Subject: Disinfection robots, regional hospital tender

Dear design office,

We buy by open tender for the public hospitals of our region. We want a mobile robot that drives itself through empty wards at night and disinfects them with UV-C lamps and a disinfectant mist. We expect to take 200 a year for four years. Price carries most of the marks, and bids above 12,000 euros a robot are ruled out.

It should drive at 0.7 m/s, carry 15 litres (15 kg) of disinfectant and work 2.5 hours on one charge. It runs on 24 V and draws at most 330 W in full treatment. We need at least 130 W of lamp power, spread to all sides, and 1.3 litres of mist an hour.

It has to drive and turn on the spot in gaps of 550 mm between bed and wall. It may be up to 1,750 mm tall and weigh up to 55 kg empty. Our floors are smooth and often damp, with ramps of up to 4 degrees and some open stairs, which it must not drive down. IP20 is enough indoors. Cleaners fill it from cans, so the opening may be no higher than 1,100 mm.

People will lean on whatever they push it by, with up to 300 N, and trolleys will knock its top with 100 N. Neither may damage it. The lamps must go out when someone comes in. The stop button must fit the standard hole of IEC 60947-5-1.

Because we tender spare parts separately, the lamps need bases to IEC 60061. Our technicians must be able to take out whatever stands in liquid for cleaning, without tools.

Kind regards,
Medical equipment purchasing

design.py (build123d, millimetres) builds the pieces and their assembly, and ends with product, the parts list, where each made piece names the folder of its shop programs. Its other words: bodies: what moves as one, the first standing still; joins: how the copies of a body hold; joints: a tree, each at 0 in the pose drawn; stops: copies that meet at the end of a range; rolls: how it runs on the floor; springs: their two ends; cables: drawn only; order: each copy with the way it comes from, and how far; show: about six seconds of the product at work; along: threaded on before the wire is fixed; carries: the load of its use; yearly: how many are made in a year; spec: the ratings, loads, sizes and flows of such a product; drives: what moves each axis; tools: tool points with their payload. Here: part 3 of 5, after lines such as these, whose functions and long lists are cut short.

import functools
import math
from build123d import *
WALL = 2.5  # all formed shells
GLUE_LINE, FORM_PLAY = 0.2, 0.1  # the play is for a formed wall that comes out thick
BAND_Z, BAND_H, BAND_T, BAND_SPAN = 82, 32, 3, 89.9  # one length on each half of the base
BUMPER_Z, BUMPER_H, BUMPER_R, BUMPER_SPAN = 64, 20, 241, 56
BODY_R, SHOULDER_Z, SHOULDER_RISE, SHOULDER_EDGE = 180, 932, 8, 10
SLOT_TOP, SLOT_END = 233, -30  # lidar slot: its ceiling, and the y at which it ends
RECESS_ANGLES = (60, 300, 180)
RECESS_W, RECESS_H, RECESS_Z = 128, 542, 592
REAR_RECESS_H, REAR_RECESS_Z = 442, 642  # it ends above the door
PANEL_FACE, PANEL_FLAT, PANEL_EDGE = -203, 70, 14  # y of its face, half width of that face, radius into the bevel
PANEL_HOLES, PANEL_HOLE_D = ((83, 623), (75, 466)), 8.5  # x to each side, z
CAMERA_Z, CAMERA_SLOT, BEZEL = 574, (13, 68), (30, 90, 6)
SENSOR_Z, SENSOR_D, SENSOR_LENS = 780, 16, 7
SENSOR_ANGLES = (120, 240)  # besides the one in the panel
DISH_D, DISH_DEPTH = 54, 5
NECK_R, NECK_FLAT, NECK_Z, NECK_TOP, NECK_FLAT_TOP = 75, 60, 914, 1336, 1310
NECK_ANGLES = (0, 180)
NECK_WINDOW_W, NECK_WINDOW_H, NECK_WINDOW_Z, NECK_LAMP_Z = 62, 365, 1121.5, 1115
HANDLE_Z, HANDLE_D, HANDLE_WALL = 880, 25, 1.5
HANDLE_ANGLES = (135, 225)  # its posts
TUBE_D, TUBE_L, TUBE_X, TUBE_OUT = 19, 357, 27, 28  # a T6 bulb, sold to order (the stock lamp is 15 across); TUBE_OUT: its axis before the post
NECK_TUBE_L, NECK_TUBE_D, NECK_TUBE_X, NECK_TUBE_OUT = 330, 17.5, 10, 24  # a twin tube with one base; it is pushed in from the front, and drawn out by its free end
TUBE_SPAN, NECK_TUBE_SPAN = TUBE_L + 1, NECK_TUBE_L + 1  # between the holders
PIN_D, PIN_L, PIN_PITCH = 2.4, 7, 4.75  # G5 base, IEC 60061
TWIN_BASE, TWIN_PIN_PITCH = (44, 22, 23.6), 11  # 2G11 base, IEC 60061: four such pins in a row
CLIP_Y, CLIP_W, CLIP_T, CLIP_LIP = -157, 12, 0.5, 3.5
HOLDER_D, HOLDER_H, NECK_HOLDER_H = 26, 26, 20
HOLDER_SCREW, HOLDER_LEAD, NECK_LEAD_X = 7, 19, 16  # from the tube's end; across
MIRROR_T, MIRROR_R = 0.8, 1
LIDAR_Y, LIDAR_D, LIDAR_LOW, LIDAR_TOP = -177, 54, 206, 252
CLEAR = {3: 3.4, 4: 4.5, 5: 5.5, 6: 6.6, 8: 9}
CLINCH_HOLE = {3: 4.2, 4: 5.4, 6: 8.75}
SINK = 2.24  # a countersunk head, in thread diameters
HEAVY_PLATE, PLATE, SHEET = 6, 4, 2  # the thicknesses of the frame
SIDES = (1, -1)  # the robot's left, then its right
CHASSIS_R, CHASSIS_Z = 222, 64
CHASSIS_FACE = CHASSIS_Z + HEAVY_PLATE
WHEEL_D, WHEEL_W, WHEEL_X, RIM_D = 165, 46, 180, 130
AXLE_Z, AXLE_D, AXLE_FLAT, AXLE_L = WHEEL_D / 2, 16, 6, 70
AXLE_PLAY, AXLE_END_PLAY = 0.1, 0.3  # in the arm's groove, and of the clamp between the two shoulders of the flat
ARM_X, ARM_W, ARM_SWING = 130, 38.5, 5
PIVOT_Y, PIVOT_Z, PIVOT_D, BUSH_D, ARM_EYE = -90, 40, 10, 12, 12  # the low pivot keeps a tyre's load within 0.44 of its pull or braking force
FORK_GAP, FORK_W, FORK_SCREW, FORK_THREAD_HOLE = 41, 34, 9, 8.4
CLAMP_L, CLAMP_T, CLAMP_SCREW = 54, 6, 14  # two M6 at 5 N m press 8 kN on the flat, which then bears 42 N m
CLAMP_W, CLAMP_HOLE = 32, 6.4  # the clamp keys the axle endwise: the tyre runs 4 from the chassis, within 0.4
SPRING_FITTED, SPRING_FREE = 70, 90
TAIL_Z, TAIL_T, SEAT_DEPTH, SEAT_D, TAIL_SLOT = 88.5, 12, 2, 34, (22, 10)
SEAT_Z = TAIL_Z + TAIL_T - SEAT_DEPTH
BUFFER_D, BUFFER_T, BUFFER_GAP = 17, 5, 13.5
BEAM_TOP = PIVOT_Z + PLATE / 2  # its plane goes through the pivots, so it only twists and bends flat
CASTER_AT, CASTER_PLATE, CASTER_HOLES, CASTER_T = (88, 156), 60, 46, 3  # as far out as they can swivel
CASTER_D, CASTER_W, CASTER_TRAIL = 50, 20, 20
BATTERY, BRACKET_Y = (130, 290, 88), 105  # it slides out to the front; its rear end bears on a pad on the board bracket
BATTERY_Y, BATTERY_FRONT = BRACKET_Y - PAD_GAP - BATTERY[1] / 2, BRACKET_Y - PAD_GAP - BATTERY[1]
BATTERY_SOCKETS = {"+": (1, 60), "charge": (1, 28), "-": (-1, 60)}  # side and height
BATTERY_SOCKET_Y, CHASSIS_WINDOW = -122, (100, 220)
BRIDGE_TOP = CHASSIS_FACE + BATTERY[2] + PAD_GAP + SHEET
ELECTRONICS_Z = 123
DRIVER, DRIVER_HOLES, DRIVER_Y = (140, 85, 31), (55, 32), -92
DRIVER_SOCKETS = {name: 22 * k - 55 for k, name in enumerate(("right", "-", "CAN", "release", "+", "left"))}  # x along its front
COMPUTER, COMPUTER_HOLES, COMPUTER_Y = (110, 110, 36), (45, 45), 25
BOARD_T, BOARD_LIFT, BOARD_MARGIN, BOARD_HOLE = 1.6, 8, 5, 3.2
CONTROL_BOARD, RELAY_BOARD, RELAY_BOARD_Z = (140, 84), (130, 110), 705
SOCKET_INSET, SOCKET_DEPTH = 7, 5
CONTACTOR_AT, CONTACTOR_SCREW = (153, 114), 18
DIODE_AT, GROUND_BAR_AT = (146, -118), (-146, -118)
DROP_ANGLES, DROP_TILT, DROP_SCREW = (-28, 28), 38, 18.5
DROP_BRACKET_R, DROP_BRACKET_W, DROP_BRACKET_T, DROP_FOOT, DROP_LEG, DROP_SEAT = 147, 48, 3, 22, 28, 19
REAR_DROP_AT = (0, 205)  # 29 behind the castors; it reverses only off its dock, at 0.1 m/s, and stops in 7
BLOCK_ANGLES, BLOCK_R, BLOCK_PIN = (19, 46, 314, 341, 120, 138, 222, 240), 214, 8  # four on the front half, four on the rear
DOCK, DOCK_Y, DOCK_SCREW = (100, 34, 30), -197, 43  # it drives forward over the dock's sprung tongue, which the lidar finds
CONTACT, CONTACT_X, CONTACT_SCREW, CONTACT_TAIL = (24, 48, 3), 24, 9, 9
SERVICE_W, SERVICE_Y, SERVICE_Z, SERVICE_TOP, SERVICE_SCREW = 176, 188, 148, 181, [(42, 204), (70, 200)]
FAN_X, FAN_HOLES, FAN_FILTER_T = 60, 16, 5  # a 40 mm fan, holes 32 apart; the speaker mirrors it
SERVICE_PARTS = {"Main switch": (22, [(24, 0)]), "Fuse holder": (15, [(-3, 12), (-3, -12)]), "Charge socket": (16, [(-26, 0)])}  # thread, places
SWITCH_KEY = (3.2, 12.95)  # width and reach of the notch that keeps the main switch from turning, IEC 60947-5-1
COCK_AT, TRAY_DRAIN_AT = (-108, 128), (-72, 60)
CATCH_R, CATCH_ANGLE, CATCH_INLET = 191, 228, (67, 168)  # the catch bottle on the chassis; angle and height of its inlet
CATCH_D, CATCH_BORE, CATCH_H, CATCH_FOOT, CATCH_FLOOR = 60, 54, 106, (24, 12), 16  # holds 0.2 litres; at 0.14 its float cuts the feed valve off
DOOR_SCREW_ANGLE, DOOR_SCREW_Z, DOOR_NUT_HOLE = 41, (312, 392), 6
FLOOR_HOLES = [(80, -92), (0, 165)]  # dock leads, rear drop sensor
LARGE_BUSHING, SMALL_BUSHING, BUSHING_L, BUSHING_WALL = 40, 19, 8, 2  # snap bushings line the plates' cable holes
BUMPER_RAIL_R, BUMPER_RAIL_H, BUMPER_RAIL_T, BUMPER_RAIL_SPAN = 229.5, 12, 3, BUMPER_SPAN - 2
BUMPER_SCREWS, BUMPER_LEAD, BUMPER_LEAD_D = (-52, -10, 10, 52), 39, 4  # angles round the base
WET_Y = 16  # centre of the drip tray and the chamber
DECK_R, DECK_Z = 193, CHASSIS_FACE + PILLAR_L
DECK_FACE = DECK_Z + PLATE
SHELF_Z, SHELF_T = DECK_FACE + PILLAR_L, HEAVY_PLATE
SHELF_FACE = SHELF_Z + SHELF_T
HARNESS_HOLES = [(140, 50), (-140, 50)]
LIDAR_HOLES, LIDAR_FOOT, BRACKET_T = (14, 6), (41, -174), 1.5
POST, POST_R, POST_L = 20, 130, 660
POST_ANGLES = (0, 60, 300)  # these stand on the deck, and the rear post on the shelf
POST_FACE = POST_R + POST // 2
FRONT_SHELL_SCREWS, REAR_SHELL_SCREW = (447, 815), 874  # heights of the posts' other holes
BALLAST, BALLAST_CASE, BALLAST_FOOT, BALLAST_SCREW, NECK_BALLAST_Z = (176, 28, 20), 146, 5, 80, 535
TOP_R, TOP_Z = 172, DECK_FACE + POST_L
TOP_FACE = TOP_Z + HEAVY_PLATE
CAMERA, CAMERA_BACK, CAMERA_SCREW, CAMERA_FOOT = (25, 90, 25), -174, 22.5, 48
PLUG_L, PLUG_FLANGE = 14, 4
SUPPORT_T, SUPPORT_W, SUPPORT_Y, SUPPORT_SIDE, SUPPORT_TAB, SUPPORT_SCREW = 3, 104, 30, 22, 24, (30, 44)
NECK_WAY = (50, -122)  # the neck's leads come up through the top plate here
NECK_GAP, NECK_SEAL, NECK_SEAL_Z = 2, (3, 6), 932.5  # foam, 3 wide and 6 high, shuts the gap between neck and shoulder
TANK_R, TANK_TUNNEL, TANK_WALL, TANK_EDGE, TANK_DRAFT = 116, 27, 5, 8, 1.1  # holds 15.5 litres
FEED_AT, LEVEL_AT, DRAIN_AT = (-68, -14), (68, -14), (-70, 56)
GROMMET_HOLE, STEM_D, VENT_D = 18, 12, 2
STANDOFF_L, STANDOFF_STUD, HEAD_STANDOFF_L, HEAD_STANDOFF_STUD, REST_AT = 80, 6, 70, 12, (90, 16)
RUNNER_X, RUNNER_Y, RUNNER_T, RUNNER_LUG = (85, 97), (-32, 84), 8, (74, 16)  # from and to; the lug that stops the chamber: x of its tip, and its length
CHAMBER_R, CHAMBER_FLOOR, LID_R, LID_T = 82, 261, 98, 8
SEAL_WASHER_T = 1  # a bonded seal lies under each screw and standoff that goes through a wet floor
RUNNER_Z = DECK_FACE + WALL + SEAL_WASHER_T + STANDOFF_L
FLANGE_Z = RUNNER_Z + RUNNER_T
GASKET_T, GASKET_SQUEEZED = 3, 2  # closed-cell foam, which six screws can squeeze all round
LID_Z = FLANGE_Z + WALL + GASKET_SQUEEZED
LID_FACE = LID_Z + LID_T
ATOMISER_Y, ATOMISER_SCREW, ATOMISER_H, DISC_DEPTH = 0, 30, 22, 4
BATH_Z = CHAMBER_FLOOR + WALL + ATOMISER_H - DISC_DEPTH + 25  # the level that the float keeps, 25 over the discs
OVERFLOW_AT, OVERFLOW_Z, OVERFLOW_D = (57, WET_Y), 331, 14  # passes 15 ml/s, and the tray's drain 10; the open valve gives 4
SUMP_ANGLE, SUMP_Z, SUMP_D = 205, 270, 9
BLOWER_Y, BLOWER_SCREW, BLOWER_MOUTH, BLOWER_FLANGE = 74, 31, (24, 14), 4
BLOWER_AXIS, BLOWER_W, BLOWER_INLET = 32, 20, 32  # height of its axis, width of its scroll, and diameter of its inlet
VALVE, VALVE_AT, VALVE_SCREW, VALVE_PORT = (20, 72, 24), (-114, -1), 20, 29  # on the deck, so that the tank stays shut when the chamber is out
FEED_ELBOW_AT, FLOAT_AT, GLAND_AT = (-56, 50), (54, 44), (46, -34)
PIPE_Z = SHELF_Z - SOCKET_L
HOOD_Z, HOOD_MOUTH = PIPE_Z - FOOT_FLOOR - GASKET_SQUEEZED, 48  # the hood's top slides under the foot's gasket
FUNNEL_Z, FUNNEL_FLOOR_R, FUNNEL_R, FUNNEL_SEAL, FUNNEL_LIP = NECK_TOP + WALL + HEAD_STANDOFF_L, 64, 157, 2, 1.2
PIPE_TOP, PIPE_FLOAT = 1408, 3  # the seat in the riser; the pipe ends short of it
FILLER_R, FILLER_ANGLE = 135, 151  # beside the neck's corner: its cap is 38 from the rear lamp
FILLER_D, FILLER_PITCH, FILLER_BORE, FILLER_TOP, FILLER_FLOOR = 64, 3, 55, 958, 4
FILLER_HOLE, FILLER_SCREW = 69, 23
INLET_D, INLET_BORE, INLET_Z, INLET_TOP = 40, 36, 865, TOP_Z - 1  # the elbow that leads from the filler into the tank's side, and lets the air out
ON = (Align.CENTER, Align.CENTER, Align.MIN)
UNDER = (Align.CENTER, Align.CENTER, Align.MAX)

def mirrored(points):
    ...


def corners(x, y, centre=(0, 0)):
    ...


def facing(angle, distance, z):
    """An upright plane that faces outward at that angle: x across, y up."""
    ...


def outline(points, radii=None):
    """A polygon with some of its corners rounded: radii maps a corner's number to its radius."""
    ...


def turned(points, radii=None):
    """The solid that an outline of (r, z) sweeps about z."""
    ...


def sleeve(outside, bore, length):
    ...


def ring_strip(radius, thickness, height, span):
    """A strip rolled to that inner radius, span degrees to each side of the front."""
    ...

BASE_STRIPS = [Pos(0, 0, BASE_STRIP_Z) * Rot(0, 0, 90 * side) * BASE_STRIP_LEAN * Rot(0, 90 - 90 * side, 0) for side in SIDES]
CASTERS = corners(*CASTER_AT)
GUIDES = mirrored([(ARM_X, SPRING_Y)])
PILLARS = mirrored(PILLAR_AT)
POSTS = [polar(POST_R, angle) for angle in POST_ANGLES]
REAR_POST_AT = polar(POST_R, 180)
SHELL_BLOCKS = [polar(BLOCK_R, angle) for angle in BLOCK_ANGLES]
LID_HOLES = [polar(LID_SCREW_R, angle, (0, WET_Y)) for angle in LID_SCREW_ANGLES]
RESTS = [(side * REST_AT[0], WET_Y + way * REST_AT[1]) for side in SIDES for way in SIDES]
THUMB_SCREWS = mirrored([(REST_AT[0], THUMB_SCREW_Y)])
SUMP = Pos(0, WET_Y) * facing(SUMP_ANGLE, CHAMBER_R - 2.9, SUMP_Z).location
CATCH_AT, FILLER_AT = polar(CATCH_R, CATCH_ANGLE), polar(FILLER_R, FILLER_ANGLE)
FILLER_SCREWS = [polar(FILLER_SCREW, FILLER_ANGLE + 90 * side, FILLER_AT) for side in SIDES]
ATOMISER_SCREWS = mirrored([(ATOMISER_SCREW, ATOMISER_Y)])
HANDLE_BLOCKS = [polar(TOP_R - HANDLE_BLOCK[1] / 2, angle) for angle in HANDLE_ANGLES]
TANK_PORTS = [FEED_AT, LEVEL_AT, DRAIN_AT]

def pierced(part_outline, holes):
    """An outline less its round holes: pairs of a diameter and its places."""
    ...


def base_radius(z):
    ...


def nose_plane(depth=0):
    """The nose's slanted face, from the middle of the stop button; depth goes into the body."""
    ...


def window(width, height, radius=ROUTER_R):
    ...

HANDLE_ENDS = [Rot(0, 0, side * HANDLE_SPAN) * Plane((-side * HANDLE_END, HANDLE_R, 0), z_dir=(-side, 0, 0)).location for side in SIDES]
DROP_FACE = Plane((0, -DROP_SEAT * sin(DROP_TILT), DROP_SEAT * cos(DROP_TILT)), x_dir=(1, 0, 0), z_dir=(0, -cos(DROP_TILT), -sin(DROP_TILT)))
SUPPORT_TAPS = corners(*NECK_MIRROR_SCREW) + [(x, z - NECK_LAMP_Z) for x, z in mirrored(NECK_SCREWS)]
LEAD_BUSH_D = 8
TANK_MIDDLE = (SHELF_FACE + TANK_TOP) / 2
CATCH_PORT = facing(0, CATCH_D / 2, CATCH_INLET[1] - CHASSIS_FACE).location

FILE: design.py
# The filler is a threaded cup that a can pours into. Its z = 0 stands on the top plate, and an O-ring 32 x 2.5 seals its spout in the tank's inlet.
FILLER_L, FILLER_THREAD = FILLER_TOP - TOP_FACE, 20
SPOUT_D, SPOUT_BORE, SPOUT_L, SPOUT_SEAL, SPOUT_GROOVE = INLET_BORE - 0.2, 28, 19, -13, (32.2, 3.4)
FILLER_OUTSIDE = [(SPOUT_D / 2 - 1, -SPOUT_L), (SPOUT_D / 2, 2 - SPOUT_L), (SPOUT_D / 2, 0), (FILLER_D / 2, 0), (FILLER_D / 2, FILLER_L - 1.5), (FILLER_D / 2 - 1.5, FILLER_L)]
FILLER_INSIDE = [(FILLER_BORE / 2, FILLER_L), (FILLER_BORE / 2, FILLER_FLOOR), (SPOUT_BORE / 2, FILLER_FLOOR), (SPOUT_BORE / 2, -SPOUT_L)]
FILLER_HOLES = [Pos(side * FILLER_SCREW, 0, FILLER_FLOOR) for side in SIDES]


def make_filler_neck():
    root, width = SPOUT_GROOVE
    with BuildPart() as part:
        add(turned(FILLER_OUTSIDE + FILLER_INSIDE))
        with Locations((0, 0, SPOUT_SEAL - width / 2)):
            add(sleeve(FILLER_D, root, width), mode=Mode.SUBTRACT)
        with Locations(*FILLER_HOLES):
            Hole(CLEAR[4] / 2, FILLER_FLOOR)
    return part.part


# The filler cap's z = 0 is its lower edge. It screws down on a liner, flutes give the fingers a grip, and a small hole lets the air by.
FILLER_CAP_D, FILLER_CAP_H, FILLER_CAP_FLOOR, FILLER_CAP_RELIEF = 76, 24, 20, (FILLER_D + 0.5, 5)
FLUTES, FLUTE_D, FLUTE_DEPTH, FLUTE_L = 12, 10, 2, 15
FLUTE_R = (FILLER_CAP_D + FLUTE_D) / 2 - FLUTE_DEPTH
LINER_T, LINER_SQUEEZED = 2, 1.6

FILLER_CAP_Z = FILLER_TOP + LINER_SQUEEZED - FILLER_CAP_FLOOR
FILLER_CAP_OUTSIDE = [(FILLER_CAP_D / 2, 0), (FILLER_CAP_D / 2, FILLER_CAP_H - 1.5), (FILLER_CAP_D / 2 - 1.5, FILLER_CAP_H)]


def make_filler_cap():
    with BuildPart() as part:
        add(turned([(FILLER_D / 2, 0), *FILLER_CAP_OUTSIDE, (0, FILLER_CAP_H), (0, FILLER_CAP_FLOOR), (FILLER_D / 2, FILLER_CAP_FLOOR)]))
        with Locations((0, 0, FILLER_CAP_FLOOR)):
            Cylinder(FILLER_CAP_RELIEF[0] / 2, FILLER_CAP_RELIEF[1], align=UNDER, mode=Mode.SUBTRACT)
        with Locations((0, 0, FILLER_CAP_H)):
            with PolarLocations(FLUTE_R, FLUTES):
                Hole(FLUTE_D / 2, FLUTE_L)
        Hole(VENT_D / 2)
    return part.part


# ---------------------------------------------------------------- bought units
def make_hub_stator():
    """The motor's axle runs along z, outboard at +z; its flat is toward +y and has a shoulder at each end, and its cable leaves by the bore."""
    with BuildPart() as part:
        axle = [(0, -AXLE_L), (AXLE_D / 2 - 0.5, -AXLE_L), (AXLE_D / 2, 0.5 - AXLE_L), (AXLE_D / 2, -24), (8.5, -24), (8.5, -10), (11, -10), (11, 10), (8.5, 10), (8.5, 20), (0, 20)]
        add(turned(axle))
        Cylinder(38, 4)
        with BuildSketch():
            Circle(56)
            Circle(36, mode=Mode.SUBTRACT)
            with PolarLocations(50, 27):
                Rectangle(14, 3, mode=Mode.SUBTRACT)
        extrude(amount=12, both=True)
        with Locations((0, AXLE_FLAT + 5, ARM_X - WHEEL_X)):
            Box(AXLE_D, 10, CLAMP_W + AXLE_END_PLAY, mode=Mode.SUBTRACT)
        with Locations((0, 0, -AXLE_L)):
            Cylinder(4, 12, align=ON, mode=Mode.SUBTRACT)
    return part.part


def make_hub_rotor():
    """The drum with its ring of magnets, and the seat of the outer bearing."""
    rim, side = RIM_D / 2, WHEEL_W / 2
    return turned([(0, 21), (14, 21), (14, 20), (17.5, 20), (17.5, 10), (22, 10), (22, 19), (56.6, 19), (56.6, -19), (rim, -19), (rim, side), (0, side)])


def make_hub_cover():
    rim, side = RIM_D / 2, WHEEL_W / 2
    return turned([(9, -side), (rim, -side), (rim, -19), (22, -19), (22, -10), (17.5, -10), (17.5, -20), (14, -20), (14, -21), (9, -21)])


def make_hub_brake():
    """On the stator's web; its springs press the lining on the drum, and its coil lifts it."""
    return turned([(23.5, 2), (35, 2), (35, 18.8), (23.5, 18.8)])


def make_hub_bearing_inner():  # 6003-2RS
    return sleeve(22.8, 17, 10)


def make_hub_bearing_outer():
    return sleeve(35, 23, 10)


def make_tyre():
    side = WHEEL_W / 2
    return turned([(RIM_D / 2, -side), (WHEEL_D / 2, -side), (WHEEL_D / 2, side), (RIM_D / 2, side)], {1: 14, 2: 14})


def make_pivot_bolt():  # ISO 7379, 10 f9 x 45, M8
    shoulder, r = FORK_GAP + PLATE, (PIVOT_D - 0.03) / 2
    with BuildPart() as part:
        add(turned([(0, -shoulder - 13), (3.4, -shoulder - 13), (4, -shoulder - 12.4), (4, -shoulder), (r, -shoulder), (r, 0), (8, 0), (8, 6.4), (7.4, 7), (0, 7)]))
        with BuildSketch(Plane.XY.offset(7)):
            RegularPolygon(2.5, 6, major_radius=False)
        extrude(amount=-4, mode=Mode.SUBTRACT)
    return part.part


def make_pivot_bush():  # drawn free; pressed into the arm, its bore closes to 10 D11
    bore, seat = PIVOT_D / 2 + 0.08, BUSH_D / 2 + 0.04
    return turned([(bore, -9), (seat - 0.4, -9), (seat, -8.5), (seat, 0), (9, 0), (9, 1), (bore, 1)])


def make_caster_plate():
    """Hangs under z = 0, with the upper race and the king pin."""
    with BuildPart() as part:
        extrude(pierced(window(CASTER_PLATE, CASTER_PLATE, 6), [(CLEAR[6], corners(CASTER_HOLES / 2, CASTER_HOLES / 2))]), -CASTER_T)
        add(turned([(0, -1), (20, -1), (20, -6.5), (5, -6.5), (5, -11.1), (9, -11.1), (9, -13), (0, -13)]))
    return part.part


def make_caster_fork():
    axle, leg = (CASTER_TRAIL, CASTER_D / 2 - CHASSIS_Z), CASTER_W / 2 + 0.5
    cheek = outline([(-12, -9), (14, -9), (axle[0] + 9, axle[1] - 7), (axle[0] - 7, axle[1] - 7)], {2: 6, 3: 6})
    with BuildPart() as part:
        with Locations((0, 0, -11)):
            add(sleeve(40, 10.2, 4.45))
        for side in SIDES:
            extrude(Plane.YZ.offset(side * leg) * cheek, 2.5, dir=(side, 0, 0))
        with Locations((0, *axle)):
            Cylinder(3, 2 * leg + 8, rotation=(0, 90, 0))
    return part.part


def make_caster_wheel():
    half = CASTER_W / 2
    return turned([(3.05, -half), (CASTER_D / 2, -half), (CASTER_D / 2, half), (3.05, half)], {1: 5, 2: 5})


def case(size, screws=(), thread=4, radius=4):
    """A unit's case on z = 0, with tapped holes in its underside."""
    with BuildPart() as part:
        extrude(window(*size[:2], radius), size[2])
        for spot in screws:
            with Locations(spot):
                Cylinder(thread / 2, CASE_THREAD, align=ON, mode=Mode.SUBTRACT)
    return part.part


CASE_THREAD = 7


def socket(width, height):
    """The room for a keyed plug, down from z = 0."""
    with BuildPart() as part:
        Box(width, height, SOCKET_DEPTH, align=UNDER)
        with Locations((width / 4, height / 2)):
            Box(1.5, 2, SOCKET_DEPTH, align=UNDER)
    return part.part


BATTERY_PLUGS = {name: Pos(0, BATTERY_SOCKET_Y) * facing(90 * side, BATTERY[0] / 2, z).location for name, (side, z) in BATTERY_SOCKETS.items()}
DRIVER_PLUGS = {name: Pos(x, 0) * facing(0, DRIVER[1] / 2, 14).location for name, x in DRIVER_SOCKETS.items()}


def make_battery():
    with BuildPart() as part:
        Box(*BATTERY, align=ON)
        fillet(part.edges(), 5)
        with Locations(*BATTERY_PLUGS.values()):
            add(socket(18, 12), mode=Mode.SUBTRACT)
        with BuildSketch(facing(0, BATTERY[1] / 2, 64)):  # a grip
            RectangleRounded(80, 20, 6)
        extrude(amount=-14, mode=Mode.SUBTRACT)
    return part.part


def make_motor_driver():
    with BuildPart() as part:
        add(case(DRIVER, corners(*DRIVER_HOLES)))
        with Locations((0, 0, DRIVER[2])):
            with GridLocations(8, 0, 15, 1):
                Box(4.5, 64, 10, align=UNDER, mode=Mode.SUBTRACT)
        with Locations(*DRIVER_PLUGS.values()):
            add(socket(17, 11), mode=Mode.SUBTRACT)
    return part.part


def make_computer():
    with BuildPart() as part:
        add(case(COMPUTER, corners(*COMPUTER_HOLES), radius=8))
        with Locations((0, 0, COMPUTER[2])):
            with GridLocations(8, 0, 12, 1):
                Box(4, COMPUTER[1], 6, align=UNDER, mode=Mode.SUBTRACT)
        with Locations(*corners(20, COMPUTER[1] / 2)):
            with Locations((0, 0, 16)):
                Box(14, 10, 8, mode=Mode.SUBTRACT)
    return part.part


def make_contactor():
    with BuildPart() as part:
        extrude(pierced(window(26, 2 * CONTACTOR_SCREW + 10), [(CLEAR[4], [(0, side * CONTACTOR_SCREW) for side in SIDES])]), 3)
        extrude(window(26, 26), 46)
        with Locations(*[(side * 7, 0, 46) for side in SIDES]):
            Cylinder(3, 8, align=ON)
    return part.part


MODULE_H = 20
MODULE_PLUGS = [Pos(x, y, MODULE_H) for x, y in corners(6.5, 6)]


def terminal_module():
    """A potted block on a foot, with four sockets on top."""
    with BuildPart() as part:
        extrude(pierced(window(2 * CONTACTOR_SCREW + 10, 26), [(CLEAR[4], mirrored([(CONTACTOR_SCREW, 0)]))]), 3)
        extrude(window(26, 26), MODULE_H)
        with Locations(*MODULE_PLUGS):
            add(socket(9, 8), mode=Mode.SUBTRACT)
    return part.part


def make_charge_diode():
    return terminal_module()


def make_ground_bar():
    return terminal_module()


DROP_PLUG = facing(180, 6.5, 7).location


def make_drop_sensor():
    with BuildPart() as part:
        extrude(pierced(window(2 * DROP_SCREW + 8, 8, 3.5), [(CLEAR[3], mirrored([(DROP_SCREW, 0)]))]), 1.5)
        Box(29, 13, 13, align=ON)
        with Locations(*[(side * 5, 0, 13) for side in SIDES]):
            Cylinder(3.5, 1, align=ON)
        with Locations(DROP_PLUG):
            add(socket(8, 4.5), mode=Mode.SUBTRACT)
    return part.part


def make_fan():
    with BuildPart() as part:
        add(case((40, 40, 10), corners(FAN_HOLES, FAN_HOLES), 3, 3))
        Hole(18.5)
        Cylinder(9, 10, align=ON)
        with Locations((0, 0, 5)):
            with PolarLocations(13.5, 7):
                Box(11, 7, 1, rotation=(35, 0, 0))
    return part.part


def make_fan_filter():
    with BuildPart() as part:
        extrude(pierced(window(40, 40), [(CLEAR[3], corners(FAN_HOLES, FAN_HOLES)), (36, [(0, 0)])]), FAN_FILTER_T)
        with Locations((0, 0, FAN_FILTER_T)):
            with GridLocations(0, 9, 1, 3):
                Box(38, 2, 1.5, align=UNDER)
    return part.part


def make_speaker():
    with BuildPart() as part:
        add(case((40, 40, 9), corners(FAN_HOLES, FAN_HOLES), 3, 3))
        Cylinder(12, 20, align=ON)
        Cone(18, 6, 6, align=ON, mode=Mode.SUBTRACT)
    return part.part


def panel_part(thread, length, head, height):
    """Goes through a panel from its face at z = 0, and takes a nut behind."""
    return turned([(0, -length), (thread / 2, -length), (thread / 2, 0), (head / 2, 0), (head / 2, height), (0, height)], {4: 1})


PANEL_PART_L, SENSOR_L = 24, 20


def make_main_switch():
    with BuildPart() as part:
        add(panel_part(22, PANEL_PART_L, 27, 4))
        Box(6, 22, 16, align=ON)
        Box(SWITCH_KEY[0] - 0.3, SWITCH_KEY[1] - 0.3, SHEET - 0.2, align=(Align.CENTER, Align.MIN, Align.MAX))
    return part.part


def make_fuse_holder():
    with BuildPart() as part:
        add(panel_part(15, PANEL_PART_L, 19, 3))
        Cylinder(7, 18, align=ON)
    return part.part


def make_charge_socket():
    with BuildPart() as part:
        add(panel_part(16, PANEL_PART_L, 20, 6))
        with Locations((0, 0, 6)):
            Hole(6.5, 9)
    return part.part


def barb(place, d, length):
    with BuildPart() as part:
        with Locations(place):
            add(turned([(0, 0), (d / 2 - 0.5, 0), (d / 2 - 0.5, length - 6), (d / 2, length - 6), (d / 2 - 0.7, length), (0, length)]))
    return part.part


COCK, COCK_STUD, BARB_L = (24, 24, 44), 12, 16
COCK_PORTS = {"tank": Pos(0, 0, COCK[2]), "chamber": facing(90, COCK[0] / 2, SUMP_Z - DECK_FACE).location, "outlet": facing(180, COCK[1] / 2, 12).location}


def make_drain_cock():
    """Stands on the deck at z = 0. Its lever joins the tank or the chamber to the outlet, which takes a hose to a bucket or a floor drain."""
    with BuildPart() as part:
        extrude(window(*COCK[:2], 4), COCK[2])
        Cylinder(8, COCK_STUD, align=UNDER)
        for place, d in zip(COCK_PORTS.values(), (9, 7, 9)):
            add(barb(place, d, BARB_L))
            with Locations(place):
                Hole(d / 2 - 1.5, BARB_L)
        with Locations(facing(180, COCK[1] / 2, 32)):
            Cylinder(6, 5, align=ON)
            with Locations((0, 0, 5)):
                Box(32, 7, 6, align=ON)
    return part.part


TAP_STEM = HEAVY_PLATE + CATCH_FOOT[1]


def make_catch_tap():
    """Hangs under the chassis at z = 0. Its hollow bolt goes into the bottle with sealing tape; its outlet swivels, points to -y and opens by its wings."""
    outlet = facing(0, 0, -15).location
    with BuildPart() as part:
        add(turned([(0, -24), (10, -24), (10, 0), (STEM_D / 2, 0), (STEM_D / 2, TAP_STEM), (0, TAP_STEM)], {1: 2}))
        with Locations(outlet):
            Cylinder(7, 19, align=ON)
        with Locations(outlet * Pos(0, 0, 19)):
            Box(24, 8, 4, align=UNDER)
        add(barb(outlet * Pos(0, 0, 19), 7, BARB_L))
        with Locations(outlet * Pos(0, 0, 19)):
            Hole(2, BARB_L)
        with Locations((0, 0, TAP_STEM)):
            Hole(3, TAP_STEM + 17)
    return part.part


def make_person_sensor():
    with BuildPart() as part:
        add(panel_part(SENSOR_D, SENSOR_L, 20, 2))
        with Locations((0, 0, 2)):
            Sphere(SENSOR_LENS)
        with Locations(Pos(0, 0, -SENSOR_L) * Rot(180, 0, 0)):
            add(socket(9, 5), mode=Mode.SUBTRACT)
    return part.part


def panel_nut(thread):
    with BuildPart() as part:
        with BuildSketch():
            RegularPolygon(thread / 2 + 2, 6, major_radius=False)
            Circle(thread / 2, mode=Mode.SUBTRACT)
        extrude(amount=PANEL_NUT_H)
    return part.part


PANEL_NUT_H, STOP_L, STOP_TRAVEL = 4, 34, 4


def make_stop_switch():
    with BuildPart() as part:
        add(panel_part(22, STOP_L, 30, 3))
        add(turned([(0, -2 - STOP_TRAVEL), (8.1, -2 - STOP_TRAVEL), (8.1, 0), (7.1, 0), (7.1, 3), (0, 3)]), mode=Mode.SUBTRACT)
        with Locations(Pos(0, 0, -STOP_L) * Rot(180, 0, 0)):
            add(socket(9, 6), mode=Mode.SUBTRACT)
    return part.part


def make_stop_button():
    return turned([(0, -2), (8, -2), (8, 0), (7, 0), (7, 7.5), (20, 7.5), (20, 15), (11, 16), (10, 15), (0, 15)], {6: 3})


def make_lidar():
    """Hangs from its base at z = 0; the optics turn in the lower part."""
    r, body = LIDAR_D / 2, SLOT_TOP - LIDAR_TOP
    with BuildPart() as part:
        add(turned([(0, LIDAR_LOW - LIDAR_TOP), (r - 3, LIDAR_LOW - LIDAR_TOP), (r - 1, body), (r, body), (r, 0), (0, 0)], {1: 3}))
        with Locations(*corners(*LIDAR_HOLES)):
            Cylinder(1.5, CASE_THREAD, align=UNDER, mode=Mode.SUBTRACT)
    return part.part


def make_camera():
    with BuildPart() as part:
        add(case(CAMERA, [(0, side * CAMERA_SCREW) for side in SIDES], 3, 10))
        with Locations(*[(0, y, CAMERA[2]) for y in (-25, -8, 9, 25)]):
            Hole(3.5, 1)
    return part.part


BALLAST_PLUG = facing(-90, BALLAST_CASE / 2, 14).location


def make_ballast():
    """Its feet are tapped; the supply plugs in at -x."""
    with BuildPart() as part:
        extrude(pierced(window(*BALLAST[:2]), [(4, mirrored([(BALLAST_SCREW, 0)]))]), BALLAST_FOOT)
        extrude(window(BALLAST_CASE, BALLAST[1], 2), BALLAST[2])
        with Locations(BALLAST_PLUG):
            add(socket(9, 7), mode=Mode.SUBTRACT)
    return part.part


def make_body_tube():
    """Along y, with a cap and two pins at each end; the pins lie across, as locked."""
    with BuildPart() as part:
        Cylinder(TUBE_D / 2, TUBE_L - 16, rotation=(90, 0, 0))
        Cylinder(TUBE_D / 2 - 0.5, TUBE_L, rotation=(90, 0, 0))
        with Locations(*corners(PIN_PITCH / 2, (TUBE_L + PIN_L) / 2)):
            Cylinder(PIN_D / 2, PIN_L, rotation=(90, 0, 0))
    return part.part


def make_neck_tube():
    """Along y: two legs that are bridged near their free ends, and the base at +y."""
    end = NECK_TUBE_L / 2
    with BuildPart() as part:
        with Locations(*mirrored([(NECK_TUBE_X, 0)])):
            Cylinder(NECK_TUBE_D / 2, NECK_TUBE_L, rotation=(90, 0, 0))
        fillet(part.edges().filter_by(GeomType.CIRCLE).group_by(Axis.Y)[0], 5)
        with Locations((0, 14 - end)):
            Cylinder(5, 2 * NECK_TUBE_X, rotation=(0, 90, 0))
        extrude(facing(180, end, 0) * window(TWIN_BASE[0], TWIN_BASE[2], 8), -TWIN_BASE[1])
        with Locations((0, end + PIN_L / 2)):
            with GridLocations(TWIN_PIN_PITCH, 0, 4, 1):
                Cylinder(PIN_D / 2, PIN_L, rotation=(90, 0, 0))
    return part.part


def g5_socket():
    """The room for a G5 base's pins, along +y: they slide in from +z and turn a quarter."""
    with BuildPart() as part:
        with BuildSketch(Plane.XZ):
            Circle((PIN_PITCH + PIN_D) / 2)
            Rectangle(PIN_D + 0.4, 20, align=(Align.CENTER, Align.MIN))
        extrude(amount=-PIN_L - 1)
    return part.part


def make_lamp_holder():
    """Stands on z = 0; y = 0 is the tube's end. The bush of its leads keeps it from turning."""
    out, r = TUBE_OUT - 2 * MIRROR_T, HOLDER_D / 2
    with BuildPart() as part:
        with Locations(Pos(0, 0, out) * Rot(-90, 0, 0)):
            add(turned([(0, 0), (r - 2, 0), (r - 2, 10), (r, 10), (r, HOLDER_H), (0, HOLDER_H)], {4: 4}))
        with Locations((0, HOLDER_H / 2)):
            Box(14, HOLDER_H, out - 6, align=ON)
        with Locations((0, HOLDER_LEAD)):
            Cylinder(LEAD_BUSH_D / 2, 4, align=UNDER)
        with Locations((0, HOLDER_SCREW)):
            Cylinder(2, CASE_THREAD + 1, align=ON, mode=Mode.SUBTRACT)
        with Locations((0, 0, out)):
            add(g5_socket(), mode=Mode.SUBTRACT)
    return part.part


def make_twin_holder():
    """Stands on z = 0; the four pins of a 2G11 base snap into its slots from +z."""
    out = NECK_TUBE_OUT - MIRROR_T
    with BuildPart() as part:
        with Locations((0, NECK_HOLDER_H / 2)):
            Box(TWIN_BASE[0], NECK_HOLDER_H, out + TWIN_BASE[2] / 2, align=ON)
        fillet(part.edges().filter_by(Axis.Y).group_by(Axis.Z)[-1], 3)
        with Locations((NECK_LEAD_X, NECK_HOLDER_H / 2)):
            Cylinder(LEAD_BUSH_D / 2, 3, align=UNDER)
        with Locations((0, NECK_HOLDER_H / 2)):
            Cylinder(2, CASE_THREAD + 1, align=ON, mode=Mode.SUBTRACT)
        with BuildSketch(Plane.XZ):
            with Locations((0, out + 10)):
                with GridLocations(TWIN_PIN_PITCH, 0, 4, 1):
                    SlotCenterToCenter(20, PIN_D, rotation=90)
        extrude(amount=-PIN_L - 1, mode=Mode.SUBTRACT)
    return part.part


def make_lamp_clip():
    """Stands on z = 0; its two fingers spring round the twin tube."""
    out = NECK_TUBE_OUT - MIRROR_T
    with BuildPart() as part:
        with BuildSketch(Plane.XZ):
            Rectangle(14, out, align=(Align.CENTER, Align.MIN))
            with Locations((0, out)):
                SlotCenterToCenter(2 * NECK_TUBE_X, NECK_TUBE_D + 2 * CLIP_T)
                SlotCenterToCenter(2 * NECK_TUBE_X, NECK_TUBE_D, mode=Mode.SUBTRACT)
        extrude(amount=CLIP_W / 2, both=True)
        split(bisect_by=Plane.XY.offset(out + CLIP_LIP), keep=Keep.BOTTOM)
        Cylinder(2, CASE_THREAD + 1, align=ON, mode=Mode.SUBTRACT)
    return part.part


def make_tape_switch():
    return ring_strip(BUMPER_RAIL_R + BUMPER_RAIL_T, 3, 9, BUMPER_SPAN - 4)


def make_atomiser():
    with BuildPart() as part:
        add(turned([(0, 0), (48, 0), (48, ATOMISER_H), (0, ATOMISER_H)], {2: 3}))
        with Locations((0, 0, ATOMISER_H)):
            with PolarLocations(28, 6):
                Hole(10, DISC_DEPTH)
        with Locations(*mirrored([(ATOMISER_SCREW, 0)])):
            Cylinder(2, CASE_THREAD, align=ON, mode=Mode.SUBTRACT)
    return part.part


def make_blower():
    """Draws in at +y and blows down through its flange."""
    with BuildPart() as part:
        extrude(pierced(window(2 * BLOWER_SCREW + 12, 26), [(CLEAR[4], mirrored([(BLOWER_SCREW, 0)]))]), BLOWER_FLANGE)
        Box(BLOWER_MOUTH[0] + 4, BLOWER_W, BLOWER_AXIS - 4, align=ON)
        with Locations((0, 0, BLOWER_AXIS)):
            Cylinder(25, BLOWER_W, rotation=(90, 0, 0))
            Cylinder(23, BLOWER_MOUTH[1], rotation=(90, 0, 0), mode=Mode.SUBTRACT)
            Cylinder(BLOWER_INLET / 2, 12, rotation=(-90, 0, 0), align=ON, mode=Mode.SUBTRACT)
            Cylinder(10, 14, rotation=(90, 0, 0))
        Box(*BLOWER_MOUTH, BLOWER_AXIS - 14, align=ON, mode=Mode.SUBTRACT)
    return part.part


VALVE_PORTS = {name: Pos(0, side * VALVE_PORT, VALVE[2]) for name, side in zip(("outlet", "inlet"), SIDES)}
VALVE_THREADS, VALVE_PLUG = [(0, side * VALVE_SCREW) for side in SIDES], facing(-90, VALVE[0] / 2, 14).location


def make_feed_valve():
    """Stands on z = 0. Two seats lie in series, each with its own coil and spring, so the tank stays shut if one of them sticks."""
    with BuildPart() as part:
        add(case(VALVE, VALVE_THREADS))
        with Locations(*[(0, side * 11, VALVE[2]) for side in SIDES]):
            Cylinder(9.5, 26, align=ON)
        for place in VALVE_PORTS.values():
            add(barb(place, 5, BARB_L))
            with Locations(place * Pos(0, 0, 3)):
                Hole(1.25, BARB_L - 3)
        with Locations(VALVE_PLUG):
            add(socket(7, 4.5), mode=Mode.SUBTRACT)
    return part.part


FEED_BARB = facing(90, 6, 11).location


def make_feed_elbow():
    """Screwed into the lid at z = 0; its barb points to +x."""
    with BuildPart() as part:
        add(turned([(0, -10), (STEM_D / 2, -10), (STEM_D / 2, 0), (9, 0), (9, 4), (7, 4), (7, 17), (0, 17)], {6: 2}))
        add(barb(FEED_BARB, 5, BARB_L))
        with Locations(FEED_BARB * Pos(0, 0, BARB_L / 2 - 3)):
            Hole(1.25, BARB_L / 2 + 3)
        with Locations((0, 0, 13)):
            Cylinder(2.5, 23, align=UNDER, mode=Mode.SUBTRACT)
    return part.part


def make_float_switch():
    """Screwed into a lid from below; z = 0 is the lid's underside."""
    top = BATH_Z - LID_Z
    float_and_stop = [(0, top - 28), (6, top - 28), (6, top - 26), (4, top - 26), (4, top - 20), (11, top - 20), (11, top), (4, top)]
    return turned([*float_and_stop, (4, -4), (8, -4), (8, 0), (5, 0), (5, 10), (0, 10)])


def make_grommet():
    """Its flange lies on the outside of the tank's wall at z = 0."""
    bore, seat, flange = STEM_D / 2 - 0.3, GROMMET_HOLE / 2 + 0.3, GROMMET_HOLE / 2 + 3
    return turned([(bore, -2), (flange, -2), (flange, 0), (seat, 0), (seat, TANK_WALL), (seat + 1, TANK_WALL), (seat - 1, TANK_WALL + 2), (bore, TANK_WALL + 2)])


def make_tank_inlet():
    """An elbow about its corner: one leg rises to the filler, and the other goes toward +y through the tank's wall."""
    reach = FILLER_R - TANK_R + 2 * TANK_WALL + 3
    with BuildPart() as part:
        for r, mode in ((INLET_D / 2 - 0.05, Mode.ADD), (INLET_BORE / 2, Mode.SUBTRACT)):
            with BuildLine(Plane.YZ) as path:
                FilletPolyline((0, INLET_TOP - INLET_Z), (0, 0), (reach, 0), radius=INLET_D / 2 + 1)
            with BuildSketch(Plane.XY.offset(INLET_TOP - INLET_Z)):
                Circle(r)
            sweep(path=path.wire(), mode=mode)
    return part.part


def make_filler_seal():
    """An edge grommet; z = 0 is the middle of the shell's wall."""
    bore, root, rim, half = FILLER_D / 2 - 0.3, FILLER_HOLE / 2 + 0.2, FILLER_HOLE / 2 + 3, WALL / 2 + 0.2
    side = [(bore + 1, half + 1.5), (rim, half + 1.5), (rim, half), (root, half)]
    return turned([(bore, 0), *side, *[(r, -z) for r, z in side[::-1]]])


def make_filler_cap_seal():
    return sleeve(FILLER_CAP_RELIEF[0] + 0.2, FILLER_BORE - 5, LINER_T)


def make_level_sensor():
    return turned([(0, -22), (9, -22), (9, -2), (STEM_D / 2, -2), (STEM_D / 2, 14), (0, 20)])


ELBOW = facing(90, 4, -16).location


def tank_elbow(d):
    """Its stem is pushed into a grommet at z = 0; its barb points to +x."""
    with BuildPart() as part:
        add(turned([(0, -22), (STEM_D / 2, -22), (STEM_D / 2, -6), (9, -6), (9, -2), (STEM_D / 2, -2), (STEM_D / 2, 7), (STEM_D / 2 - 1, 8), (0, 8)]))
        add(barb(ELBOW, d, BARB_L))
        with Locations((0, 0, -20)):
            Cylinder(4, 28, align=ON, mode=Mode.SUBTRACT)
        with Locations(ELBOW * Pos(0, 0, BARB_L / 2 - 2)):
            Hole(d / 2 - 1.2, BARB_L / 2 + 2)
    return part.part


def make_drain_spigot():
    return tank_elbow(9)


def make_feed_strainer():
    with BuildPart() as part:
        add(tank_elbow(5))
        add(turned([(4, 8), (5, 8), (5, 30), (0, 30), (0, 29), (4, 29)]))
    return part.part


def make_chamber_spigot():
    """Welded into the wall of the chamber or the catch bottle at z = 0."""
    with BuildPart() as part:
        add(turned([(0, -5), (SUMP_D / 2 - 0.05, -5), (SUMP_D / 2 - 0.05, 0), (7, 0), (7, 4), (0, 4)]))
        add(barb(Pos(0, 0, 4), 7, BARB_L))
        Hole(2)
    return part.part


def make_overflow():
    """A standpipe, welded into the chamber's floor at z = 0. It ends over the drip tray; a duckbill in its foot keeps the mist in"""
    r, top = OVERFLOW_D / 2 - 0.05, OVERFLOW_Z - CHAMBER_FLOOR - WALL
    return turned([(r - 2, -6), (r, -6), (r, 0), (r + 2, 0), (r + 2, 2), (r, 2), (r, top), (r - 2, top)])


def make_tray_drain():
    return turned([(2.3, -26), (3.5, -26), (3.5, -12), (STEM_D / 2, -12), (STEM_D / 2, 0), (9, 0), (9, 2), (2.3, 2)])


def bushing(hole):
    """Its flange lies on the plate at z = 0."""
    r, bore = hole / 2, hole / 2 - BUSHING_WALL
    return turned([(bore, -BUSHING_L), (r - 0.5, -BUSHING_L), (r, 1 - BUSHING_L), (r, 0), (r + 1.5, 0), (r + 1.5, 1.5), (bore, 1.5)], {6: 1})


def make_large_bushing():
    return bushing(LARGE_BUSHING)


def make_small_bushing():
    return bushing(SMALL_BUSHING)


def make_seal_washer():
    return sleeve(7, 4.1, SEAL_WASHER_T)


def make_head_seal_washer():
    return sleeve(10, 6.1, SEAL_WASHER_T)


def standoff(d, across, length, stud):
    with BuildPart() as part:
        with BuildSketch():
            RegularPolygon(across / 2, 6, major_radius=False)
        extrude(amount=length)
        Cylinder(d / 2, stud, align=UNDER)
        with Locations((0, 0, length)):
            Hole(d / 2, 2.5 * d)
    return part.part


def make_standoff():
    return standoff(4, 7, STANDOFF_L, STANDOFF_STUD)


def make_head_standoff():
    return standoff(6, 10, HEAD_STANDOFF_L, HEAD_STANDOFF_STUD)


THUMB_SCREW_L, DOOR_SCREW_L, DOOR_NUT_FLANGE = 20, 8, 1.5
LID_SCREW_L, ATOMISER_SCREW_L = 16, 10  # with low heads, to clear the intake duct and the drip tray


def low_thumb_screw(length):  # DIN 653; the knurl isn't drawn
    return turned([(0, -length), (1.6, -length), (2, 0.4 - length), (2, 0), (8, 0), (8, 3.5), (0, 3.5)], {4: 0.4, 5: 0.4})


def thumb_screw(length):  # DIN 464; the knurl isn't drawn
    return turned([(0, -length), (1.6, -length), (2, 0.4 - length), (2, 0), (4, 0), (4, 6), (8, 6), (8, 9.5), (0, 9.5)], {6: 0.4, 7: 0.4})


def make_door_nut():
    """Its flange lies inside the shell at z = 0, and its knurled shank is pressed into the wall."""
    r = DOOR_NUT_HOLE / 2 + 0.03
    return turned([(2, -DOOR_NUT_FLANGE), (5, -DOOR_NUT_FLANGE), (5, 0), (r, 0), (r, WALL - 0.4), (r - 0.3, WALL - 0.1), (2, WALL - 0.1)])


# ---------------------------------------------------------------- standard parts
BUTTON_HEADS = {3: (5.7, 1.65), 4: (7.6, 2.2), 5: (9.5, 2.75), 6: (10.5, 3.3)}
CAP_HEADS = {4: 7, 6: 10, 8: 13}
WASHER_T = 0.5
KEYS = {3: 2, 4: 2.5, 5: 3, 6: 4, 8: 6}
CLINCH_NUTS = {4: (7.9, 2), 6: (11, 4)}  # across and high
LOCK_NUTS = {8: (13, 6.8, 9.2)}  # across, and the heights of hexagon and collar


def screw(standard, d, length):
    r, tip = d / 2, 0.1 * d
    shank = [(0, -length), (r - tip, -length), (r, tip - length)]
    if standard == "ISO7380":
        across, top = BUTTON_HEADS[d]
        head, radii = [(r, 0), (across / 2, 0), (across / 2, 0.35 * top), (0.24 * across, top), (0, top)], {5: 0.25 * top}
    elif standard == "ISO4762":
        top = d
        head, radii = [(r, 0), (CAP_HEADS[d] / 2, 0), (CAP_HEADS[d] / 2, top), (0, top)], {5: 0.1 * d}
    else:
        top = 0
        head, radii = [(r, -0.62 * d), (SINK * d / 2, 0), (0, 0)], None
    with BuildPart() as part:
        add(turned(shank + head, radii))
        with BuildSketch(Plane.XY.offset(top)):
            RegularPolygon(KEYS[d] / 2, 6, major_radius=False)
        extrude(amount=-0.35 * d, mode=Mode.SUBTRACT)
    return part.part


@functools.cache
def standard_part(name):
    kind, size = name.split()
    d, *more = (float(n) for n in size.lstrip("M").split("x"))
    if kind in ("ISO7380", "ISO4762", "ISO10642"):
        return screw(kind, d, more[0])
    with BuildPart() as part:
        if kind == "ORING":
            Torus((d + more[0]) / 2, more[0] / 2)
        elif kind == "ROD":
            Cylinder(d / 2, more[0], align=UNDER)
        elif kind == "ISO2338":
            Cylinder(d / 2, more[0], align=ON)
            chamfer(part.edges().filter_by(GeomType.CIRCLE), 0.1 * d)
        elif kind == "STANDOFF":
            Cylinder(CLINCH_HOLE[d] / 2, more[0], align=ON)
        elif kind == "CLINCH":
            Cylinder(CLINCH_NUTS[d][0] / 2, CLINCH_NUTS[d][1], align=ON)
            Cylinder(CLINCH_HOLE[d] / 2, 0.9, align=UNDER)
        elif kind == "ISO10511":
            across, hexagon, collar = LOCK_NUTS[d]
            with BuildSketch():
                RegularPolygon(across / 2, 6, major_radius=False)
            extrude(amount=hexagon)
            Cylinder(0.46 * across, collar, align=ON)
        elif kind == "ISO7089":
            add(sleeve(7, 3.2, WASHER_T))
        elif kind == "GLAND":
            add(turned([(3, -8), (6, -8), (6, 0), (8.3, 0), (8.3, 17), (6, 22), (3, 22)]))
        if kind in ("STANDOFF", "CLINCH", "ISO10511"):
            Hole(d / 2)
    return part.part


# ---------------------------------------------------------------- where the copies are
FLIP = Rot(180, 0, 0)
HERE = Location()


def above(points, z, frames=(HERE,)):
    """Places at these points of each frame, pointing along its z."""
    return [frame * Pos(x, y, z) for frame in frames for x, y in points]


def below(points, z, frames=(HERE,)):
    return [place * FLIP for place in above(points, z, frames)]


def ends(length, z, frames, across=(0,)):
    """Places at both ends of a tube, with y pointing away from it."""
    return [frame * Rot(0, 0, turn) * Pos(x, length / 2, z) for frame in frames for turn in (0, 180) for x in across]


def aimed(spot, z, goal):
    """An upright place whose x points to the goal."""
    return Plane((*spot, z), Vector(goal) - Vector(spot), (0, 0, 1)).location


MIDDLE = [(0, 0)]
HUBS = [facing(90 * side, WHEEL_X, AXLE_Z).location for side in SIDES]
PIVOTS = [Plane((side * ARM_X, PIVOT_Y, PIVOT_Z), x_dir=(0, side, 0), z_dir=(side, 0, 0)).location for side in SIDES]
CASSETTES = [facing(angle, POST_FACE, z).location for angle, z in zip(RECESS_ANGLES, (RECESS_Z, RECESS_Z, REAR_RECESS_Z))]
SIDE_CASSETTES, REAR_CASSETTE = CASSETTES[:2], CASSETTES[2:]
NECKS = [facing(angle, SUPPORT_Y, NECK_LAMP_Z).location for angle in NECK_ANGLES]
SERVICE = [facing(180, SERVICE_Y, SERVICE_Z).location]
DRIVER_AT = above([(0, DRIVER_Y)], BRIDGE_TOP)
CONTROL_AT = [facing(180, BRACKET_Y, ELECTRONICS_Z).location]
FRONT = [facing(0, POST_FACE, 0).location]
CAMERA_AT = [facing(0, -CAMERA_BACK, CAMERA_Z).location]
DOCK_AT = below([(0, DOCK_Y)], CHASSIS_Z)
DROP_BRACKETS = [Rot(0, 0, angle) * Pos(0, -DROP_BRACKET_R, DECK_FACE) for angle in DROP_ANGLES]
DROP_SENSORS = [bracket * DROP_FACE.location for bracket in DROP_BRACKETS] + below([REAR_DROP_AT], CHASSIS_Z)
STOP_AT = [nose_plane(DISH_DEPTH).location]

SENSORS = [facing(0, FORM_PLAY - PANEL_FACE, SENSOR_Z).location] + [facing(angle, BODY_R, SENSOR_Z).location for angle in SENSOR_ANGLES]
BALLASTS = [place * Rot(0, 0, -90) for place in below([(TUBE_X, 0)], 0, CASSETTES)]
BALLASTS += [place * Rot(0, 0, 90) for place in below(mirrored([(TUBE_X, NECK_BALLAST_Z)]), 0, FRONT)]
TIES = [facing(90 * side, SUPPORT_W / 2, NECK_LAMP_Z).location for side in SIDES]
HANDLE_POSTS = [facing(angle, TOP_R, HANDLE_Z).location for angle in HANDLE_ANGLES]
SHOULDER_FALL = SHOULDER_RISE / BODY_R
BOSSES = [(0, z) for z in FRONT_SHELL_SCREWS] + [(180, REAR_SHELL_SCREW)]  # angle and height
NECK_SCREW_SPOTS = SUPPORT_TAPS[4:]
CLAMP_SCREWS = [(side * ARM_X, way * CLAMP_SCREW) for side in SIDES for way in SIDES]
BUMPER_SEATS = [facing(angle, base_radius(BUMPER_Z) - WALL - FORM_PLAY, BUMPER_Z).location * FLIP for angle in BUMPER_SCREWS]
FUNNEL_FACE = FUNNEL_Z + FORM_PLAY + WALL
PANEL_BOSSES = above(mirrored(PANEL_HOLES), SHEET, FRONT)
POST_FEET = [Pos(*spot, DECK_FACE) * Rot(0, 0, angle) for spot, angle in zip(POSTS, POST_ANGLES)] + [Pos(*REAR_POST_AT, SHELF_FACE) * Rot(0, 0, 180)]
CATCH = [Pos(*CATCH_AT, CHASSIS_FACE) * Rot(0, 0, CATCH_INLET[0])]
FILLER = [Pos(*FILLER_AT) * Rot(0, 0, FILLER_ANGLE)]
VALVE_INLET_AT, VALVE_OUTLET_AT = ((VALVE_AT[0], VALVE_AT[1] - side * VALVE_PORT) for side in SIDES)

AT = {
    "Chassis plate": above(MIDDLE, CHASSIS_Z),
    "Caster plate": above(CASTERS, CHASSIS_Z),
    "Caster fork": above(CASTERS, CHASSIS_Z),
    "Caster wheel": [Pos(x, y + CASTER_TRAIL, CASTER_D / 2) * Rot(0, 90, 0) for x, y in CASTERS],
    "Hub stator": HUBS,
    "Hub rotor": HUBS,
    "Hub cover": HUBS,
    "Hub brake": HUBS,
    "Hub bearing inner": [hub * Pos(0, 0, z) for hub in HUBS for z in (10, -20)],
    "Hub bearing outer": [hub * Pos(0, 0, z) for hub in HUBS for z in (10, -20)],
    "Tyre": HUBS,
    "Swing arm": above(mirrored([(ARM_X, 0)]), AXLE_Z),
    "Axle clamp": above(mirrored([(ARM_X, 0)]), AXLE_Z + AXLE_FLAT),
    "Pivot bush": [pivot * turn * Pos(0, 0, ARM_W / 2) for pivot in PIVOTS for turn in (HERE, FLIP)],
    "Pivot fork": [Pos(side * ARM_X, PIVOT_Y, CHASSIS_Z) * Rot(0, 0, turn) * FLIP for side, turn in zip(SIDES, (0, 180))],
    "Pivot bolt": above(MIDDLE, FORK_GAP / 2 + PLATE, PIVOTS),
    "Twist beam": above(MIDDLE, BEAM_TOP - PLATE),
    "Spring guide": above(GUIDES, CHASSIS_FACE),
    "Spring": above(GUIDES, SEAT_Z),
    "Spring cap": below(GUIDES, SEAT_Z + SPRING_FITTED),
    "Buffer": above(GUIDES, TAIL_Z - BUFFER_GAP - BUFFER_T) + above(GUIDES, SEAT_Z + BUFFER_GAP),
    "Battery": above([(0, BATTERY_Y)], CHASSIS_FACE),
    "Battery stop": [Pos(0, BATTERY_FRONT, CHASSIS_FACE) * Rot(0, 0, 180)],
    "Board bracket": above([(0, BRACKET_Y)], CHASSIS_FACE),
    "Electronics bridge": above(MIDDLE, CHASSIS_FACE),
    "Foam pad": below([(0, DRIVER_Y), (0, COMPUTER_Y)], BRIDGE_TOP - SHEET)
    + [facing(angle, POST_R - POST / 2, TANK_MIDDLE).location * FLIP * Rot(0, 0, 90) for angle in (*POST_ANGLES, 180)]
    + [place * Rot(0, 0, 90) for place in below(mirrored([(72, 0)]), TOP_Z)]
    + below(MIDDLE, 0, CONTROL_AT),
    "Motor driver": DRIVER_AT,
    "Computer": above([(0, COMPUTER_Y)], BRIDGE_TOP),
    "Control board": above(MIDDLE, BOARD_LIFT, CONTROL_AT),
    "Contactor": above([CONTACTOR_AT], CHASSIS_FACE),
    "Charge diode": above([DIODE_AT], CHASSIS_FACE),
    "Ground bar": above([GROUND_BAR_AT], CHASSIS_FACE),
    "Drop bracket": DROP_BRACKETS,
    "Drop sensor": DROP_SENSORS,
    "Service panel": above(MIDDLE, CHASSIS_FACE),
    "Fan": below([(FAN_X, 0)], -SHEET, SERVICE),
    "Fan filter": above([(FAN_X, 0)], 0, SERVICE),
    "Speaker": below([(-FAN_X, 0)], -SHEET, SERVICE),
    **{name: above(places, 0, SERVICE) for name, (_, places) in SERVICE_PARTS.items()},
    **{f"{name} nut": below(places, -SHEET, SERVICE) for name, (_, places) in SERVICE_PARTS.items()},
    "Drain cock": above([COCK_AT], DECK_FACE),
    "Drain cock nut": below([COCK_AT], DECK_Z),
    "Catch bottle": CATCH,
    "Catch lid": above(MIDDLE, CATCH_H, CATCH),
    "Catch tap": [Pos(*CATCH_AT, CHASSIS_Z) * Rot(0, 0, CATCH_ANGLE)],
    "Dock block": DOCK_AT,
    "Dock contact": above(mirrored([(CONTACT_X, 0)]), DOCK[2], DOCK_AT),
    "Pillar": above(PILLARS, CHASSIS_FACE) + above(PILLARS, DECK_FACE),
    "Base shell": [HERE],
    "Rear base shell": [HERE],
    "Shell block": [Pos(*spot, CHASSIS_FACE) * Rot(0, 0, angle) for spot, angle in zip(SHELL_BLOCKS, BLOCK_ANGLES)],
    "Base seam strip": BASE_STRIPS,
    "Dark band": above(MIDDLE, BAND_Z + BAND_H / 2, [HERE, Rot(0, 0, 180)]),
    "Bumper rail": above(MIDDLE, BUMPER_Z),
    "Tape switch": above(MIDDLE, BUMPER_Z),
    "Bumper": above(MIDDLE, BUMPER_Z),
    "Deck": above(MIDDLE, DECK_Z),
    "Large bushing": above(HARNESS_HOLES, DECK_FACE),
    "Small bushing": above(FLOOR_HOLES, CHASSIS_FACE) + below(mirrored([NECK_WAY]), TOP_Z),
    "Lidar bracket": above([(0, LIDAR_Y)], DECK_FACE),
    "Lidar": above([(0, LIDAR_Y)], LIDAR_TOP),
    "Post": POST_FEET[:3],
    "Rear post": POST_FEET[3:],
    "Ballast": BALLASTS,
    "Drip tray": above([(0, WET_Y)], 0),
    "Tray drain": above([TRAY_DRAIN_AT], DECK_FACE + WALL),
    "Tray drain nut": below([TRAY_DRAIN_AT], DECK_Z),
    "Seal washer": above(RESTS, DECK_FACE + WALL) + below(ATOMISER_SCREWS, CHAMBER_FLOOR) + above(FILLER_SCREWS, TOP_FACE + FILLER_FLOOR),
    "Standoff": below(RESTS, RUNNER_Z),
    "Runner": [Pos(0, 0, RUNNER_Z + RUNNER_T / 2) * Rot(0, turn, 0) for turn in (0, 180)],
    "Thumb screw": above(THUMB_SCREWS, LID_FACE),
    "Chamber": above([(0, WET_Y)], 0),
    "Overflow": above([OVERFLOW_AT], CHAMBER_FLOOR + WALL),
    "Chamber spigot": [SUMP, CATCH[0] * CATCH_PORT],
    "Atomiser": above([(0, ATOMISER_Y)], CHAMBER_FLOOR + WALL),
    "Chamber gasket": above(MIDDLE, LID_Z - (GASKET_T + GASKET_SQUEEZED) / 2),
    "Chamber lid": above(MIDDLE, LID_Z),
    "Lid nut": above(LID_HOLES, FLANGE_Z),
    "Lid screw": above(LID_HOLES, LID_FACE),
    "Atomiser screw": below(ATOMISER_SCREWS, CHAMBER_FLOOR - SEAL_WASHER_T),
    "Hood": above(MIDDLE, LID_FACE),
    "Blower": above([(0, BLOWER_Y)], LID_FACE),
    "Feed valve": above([VALVE_AT], DECK_FACE),
    "Feed elbow": [aimed(FEED_ELBOW_AT, LID_FACE, VALVE_OUTLET_AT)],
    "Float switch": above([FLOAT_AT], LID_Z) + above(MIDDLE, CATCH_H, CATCH),
    "Tank shelf": above(MIDDLE, SHELF_Z),
    "Pipe foot": above(MIDDLE, PIPE_Z),
    "Foot gasket": above(MIDDLE, HOOD_Z - (GASKET_T - GASKET_SQUEEZED) / 2),
    "Tank": [HERE],
    "Tank inlet": above(MIDDLE, INLET_Z, FILLER),
    "Grommet": above(TANK_PORTS, SHELF_FACE),
    "Feed strainer": [aimed(FEED_AT, SHELF_FACE, VALVE_INLET_AT)],
    "Level sensor": above([LEVEL_AT], SHELF_FACE),
    "Drain spigot": [aimed(DRAIN_AT, SHELF_FACE, COCK_AT)],
    "Filler neck": above(MIDDLE, TOP_FACE, FILLER),
    "Filler seal": [FILLER[0] * Pos(0, 0, SHOULDER_Z + (BODY_R - FILLER_R - 2.5) * SHOULDER_FALL - WALL / 2) * Rot(math.degrees(math.atan(SHOULDER_FALL)), 0, 0)],
    "Filler cap": above(MIDDLE, FILLER_CAP_Z, FILLER),
    "Filler cap seal": above(MIDDLE, FILLER_CAP_Z + FILLER_CAP_FLOOR - LINER_T, FILLER),
    "Top plate": above(MIDDLE, TOP_Z),
    "Neck dam": above(MIDDLE, TOP_FACE),
    "Handle block": [Pos(*spot, TOP_Z) * Rot(0, 0, angle) for spot, angle in zip(HANDLE_BLOCKS, HANDLE_ANGLES)],
    "Handle": above(MIDDLE, HANDLE_Z),
    "Handle post": HANDLE_POSTS,
    "Handle plug": below(MIDDLE, PLUG_FLANGE, [Pos(0, 0, HANDLE_Z) * end for end in HANDLE_ENDS]),
    "Front plate": FRONT,
    "Relay board": above([(0, RELAY_BOARD_Z)], BOARD_LIFT, FRONT),
    "Camera bracket": above([(0, CAMERA_Z)], SHEET, FRONT),
    "Depth camera": CAMERA_AT,
    "Mist pipe": above(MIDDLE, PIPE_Z),
    "Neck support": NECKS,
    "Neck tie": TIES,
    "Neck reflector": NECKS,
    "Twin holder": above([(0, NECK_TUBE_SPAN / 2)], MIRROR_T, NECKS),
    "Lamp clip": above([(0, CLIP_Y)], MIRROR_T, NECKS),
    "Neck tube": above([(0, (NECK_TUBE_SPAN - NECK_TUBE_L) / 2)], NECK_TUBE_OUT, NECKS),
    "Neck shell": [Rot(0, 0, angle) for angle in NECK_ANGLES],
    "Neck seal": [Pos(0, 0, NECK_SEAL_Z) * Rot(0, 0, angle) for angle in NECK_ANGLES],
    "Neck boss": above(NECK_SCREW_SPOTS, 0, NECKS),
    "Head bowl": [HERE],
    "Head standoff": above(corners(*SUPPORT_SCREW), NECK_TOP + WALL),
    "Head seal washer": above(corners(*SUPPORT_SCREW), FUNNEL_FACE),
    "Funnel": above(MIDDLE, FORM_PLAY),
    "Riser": above(MIDDLE, PIPE_TOP),
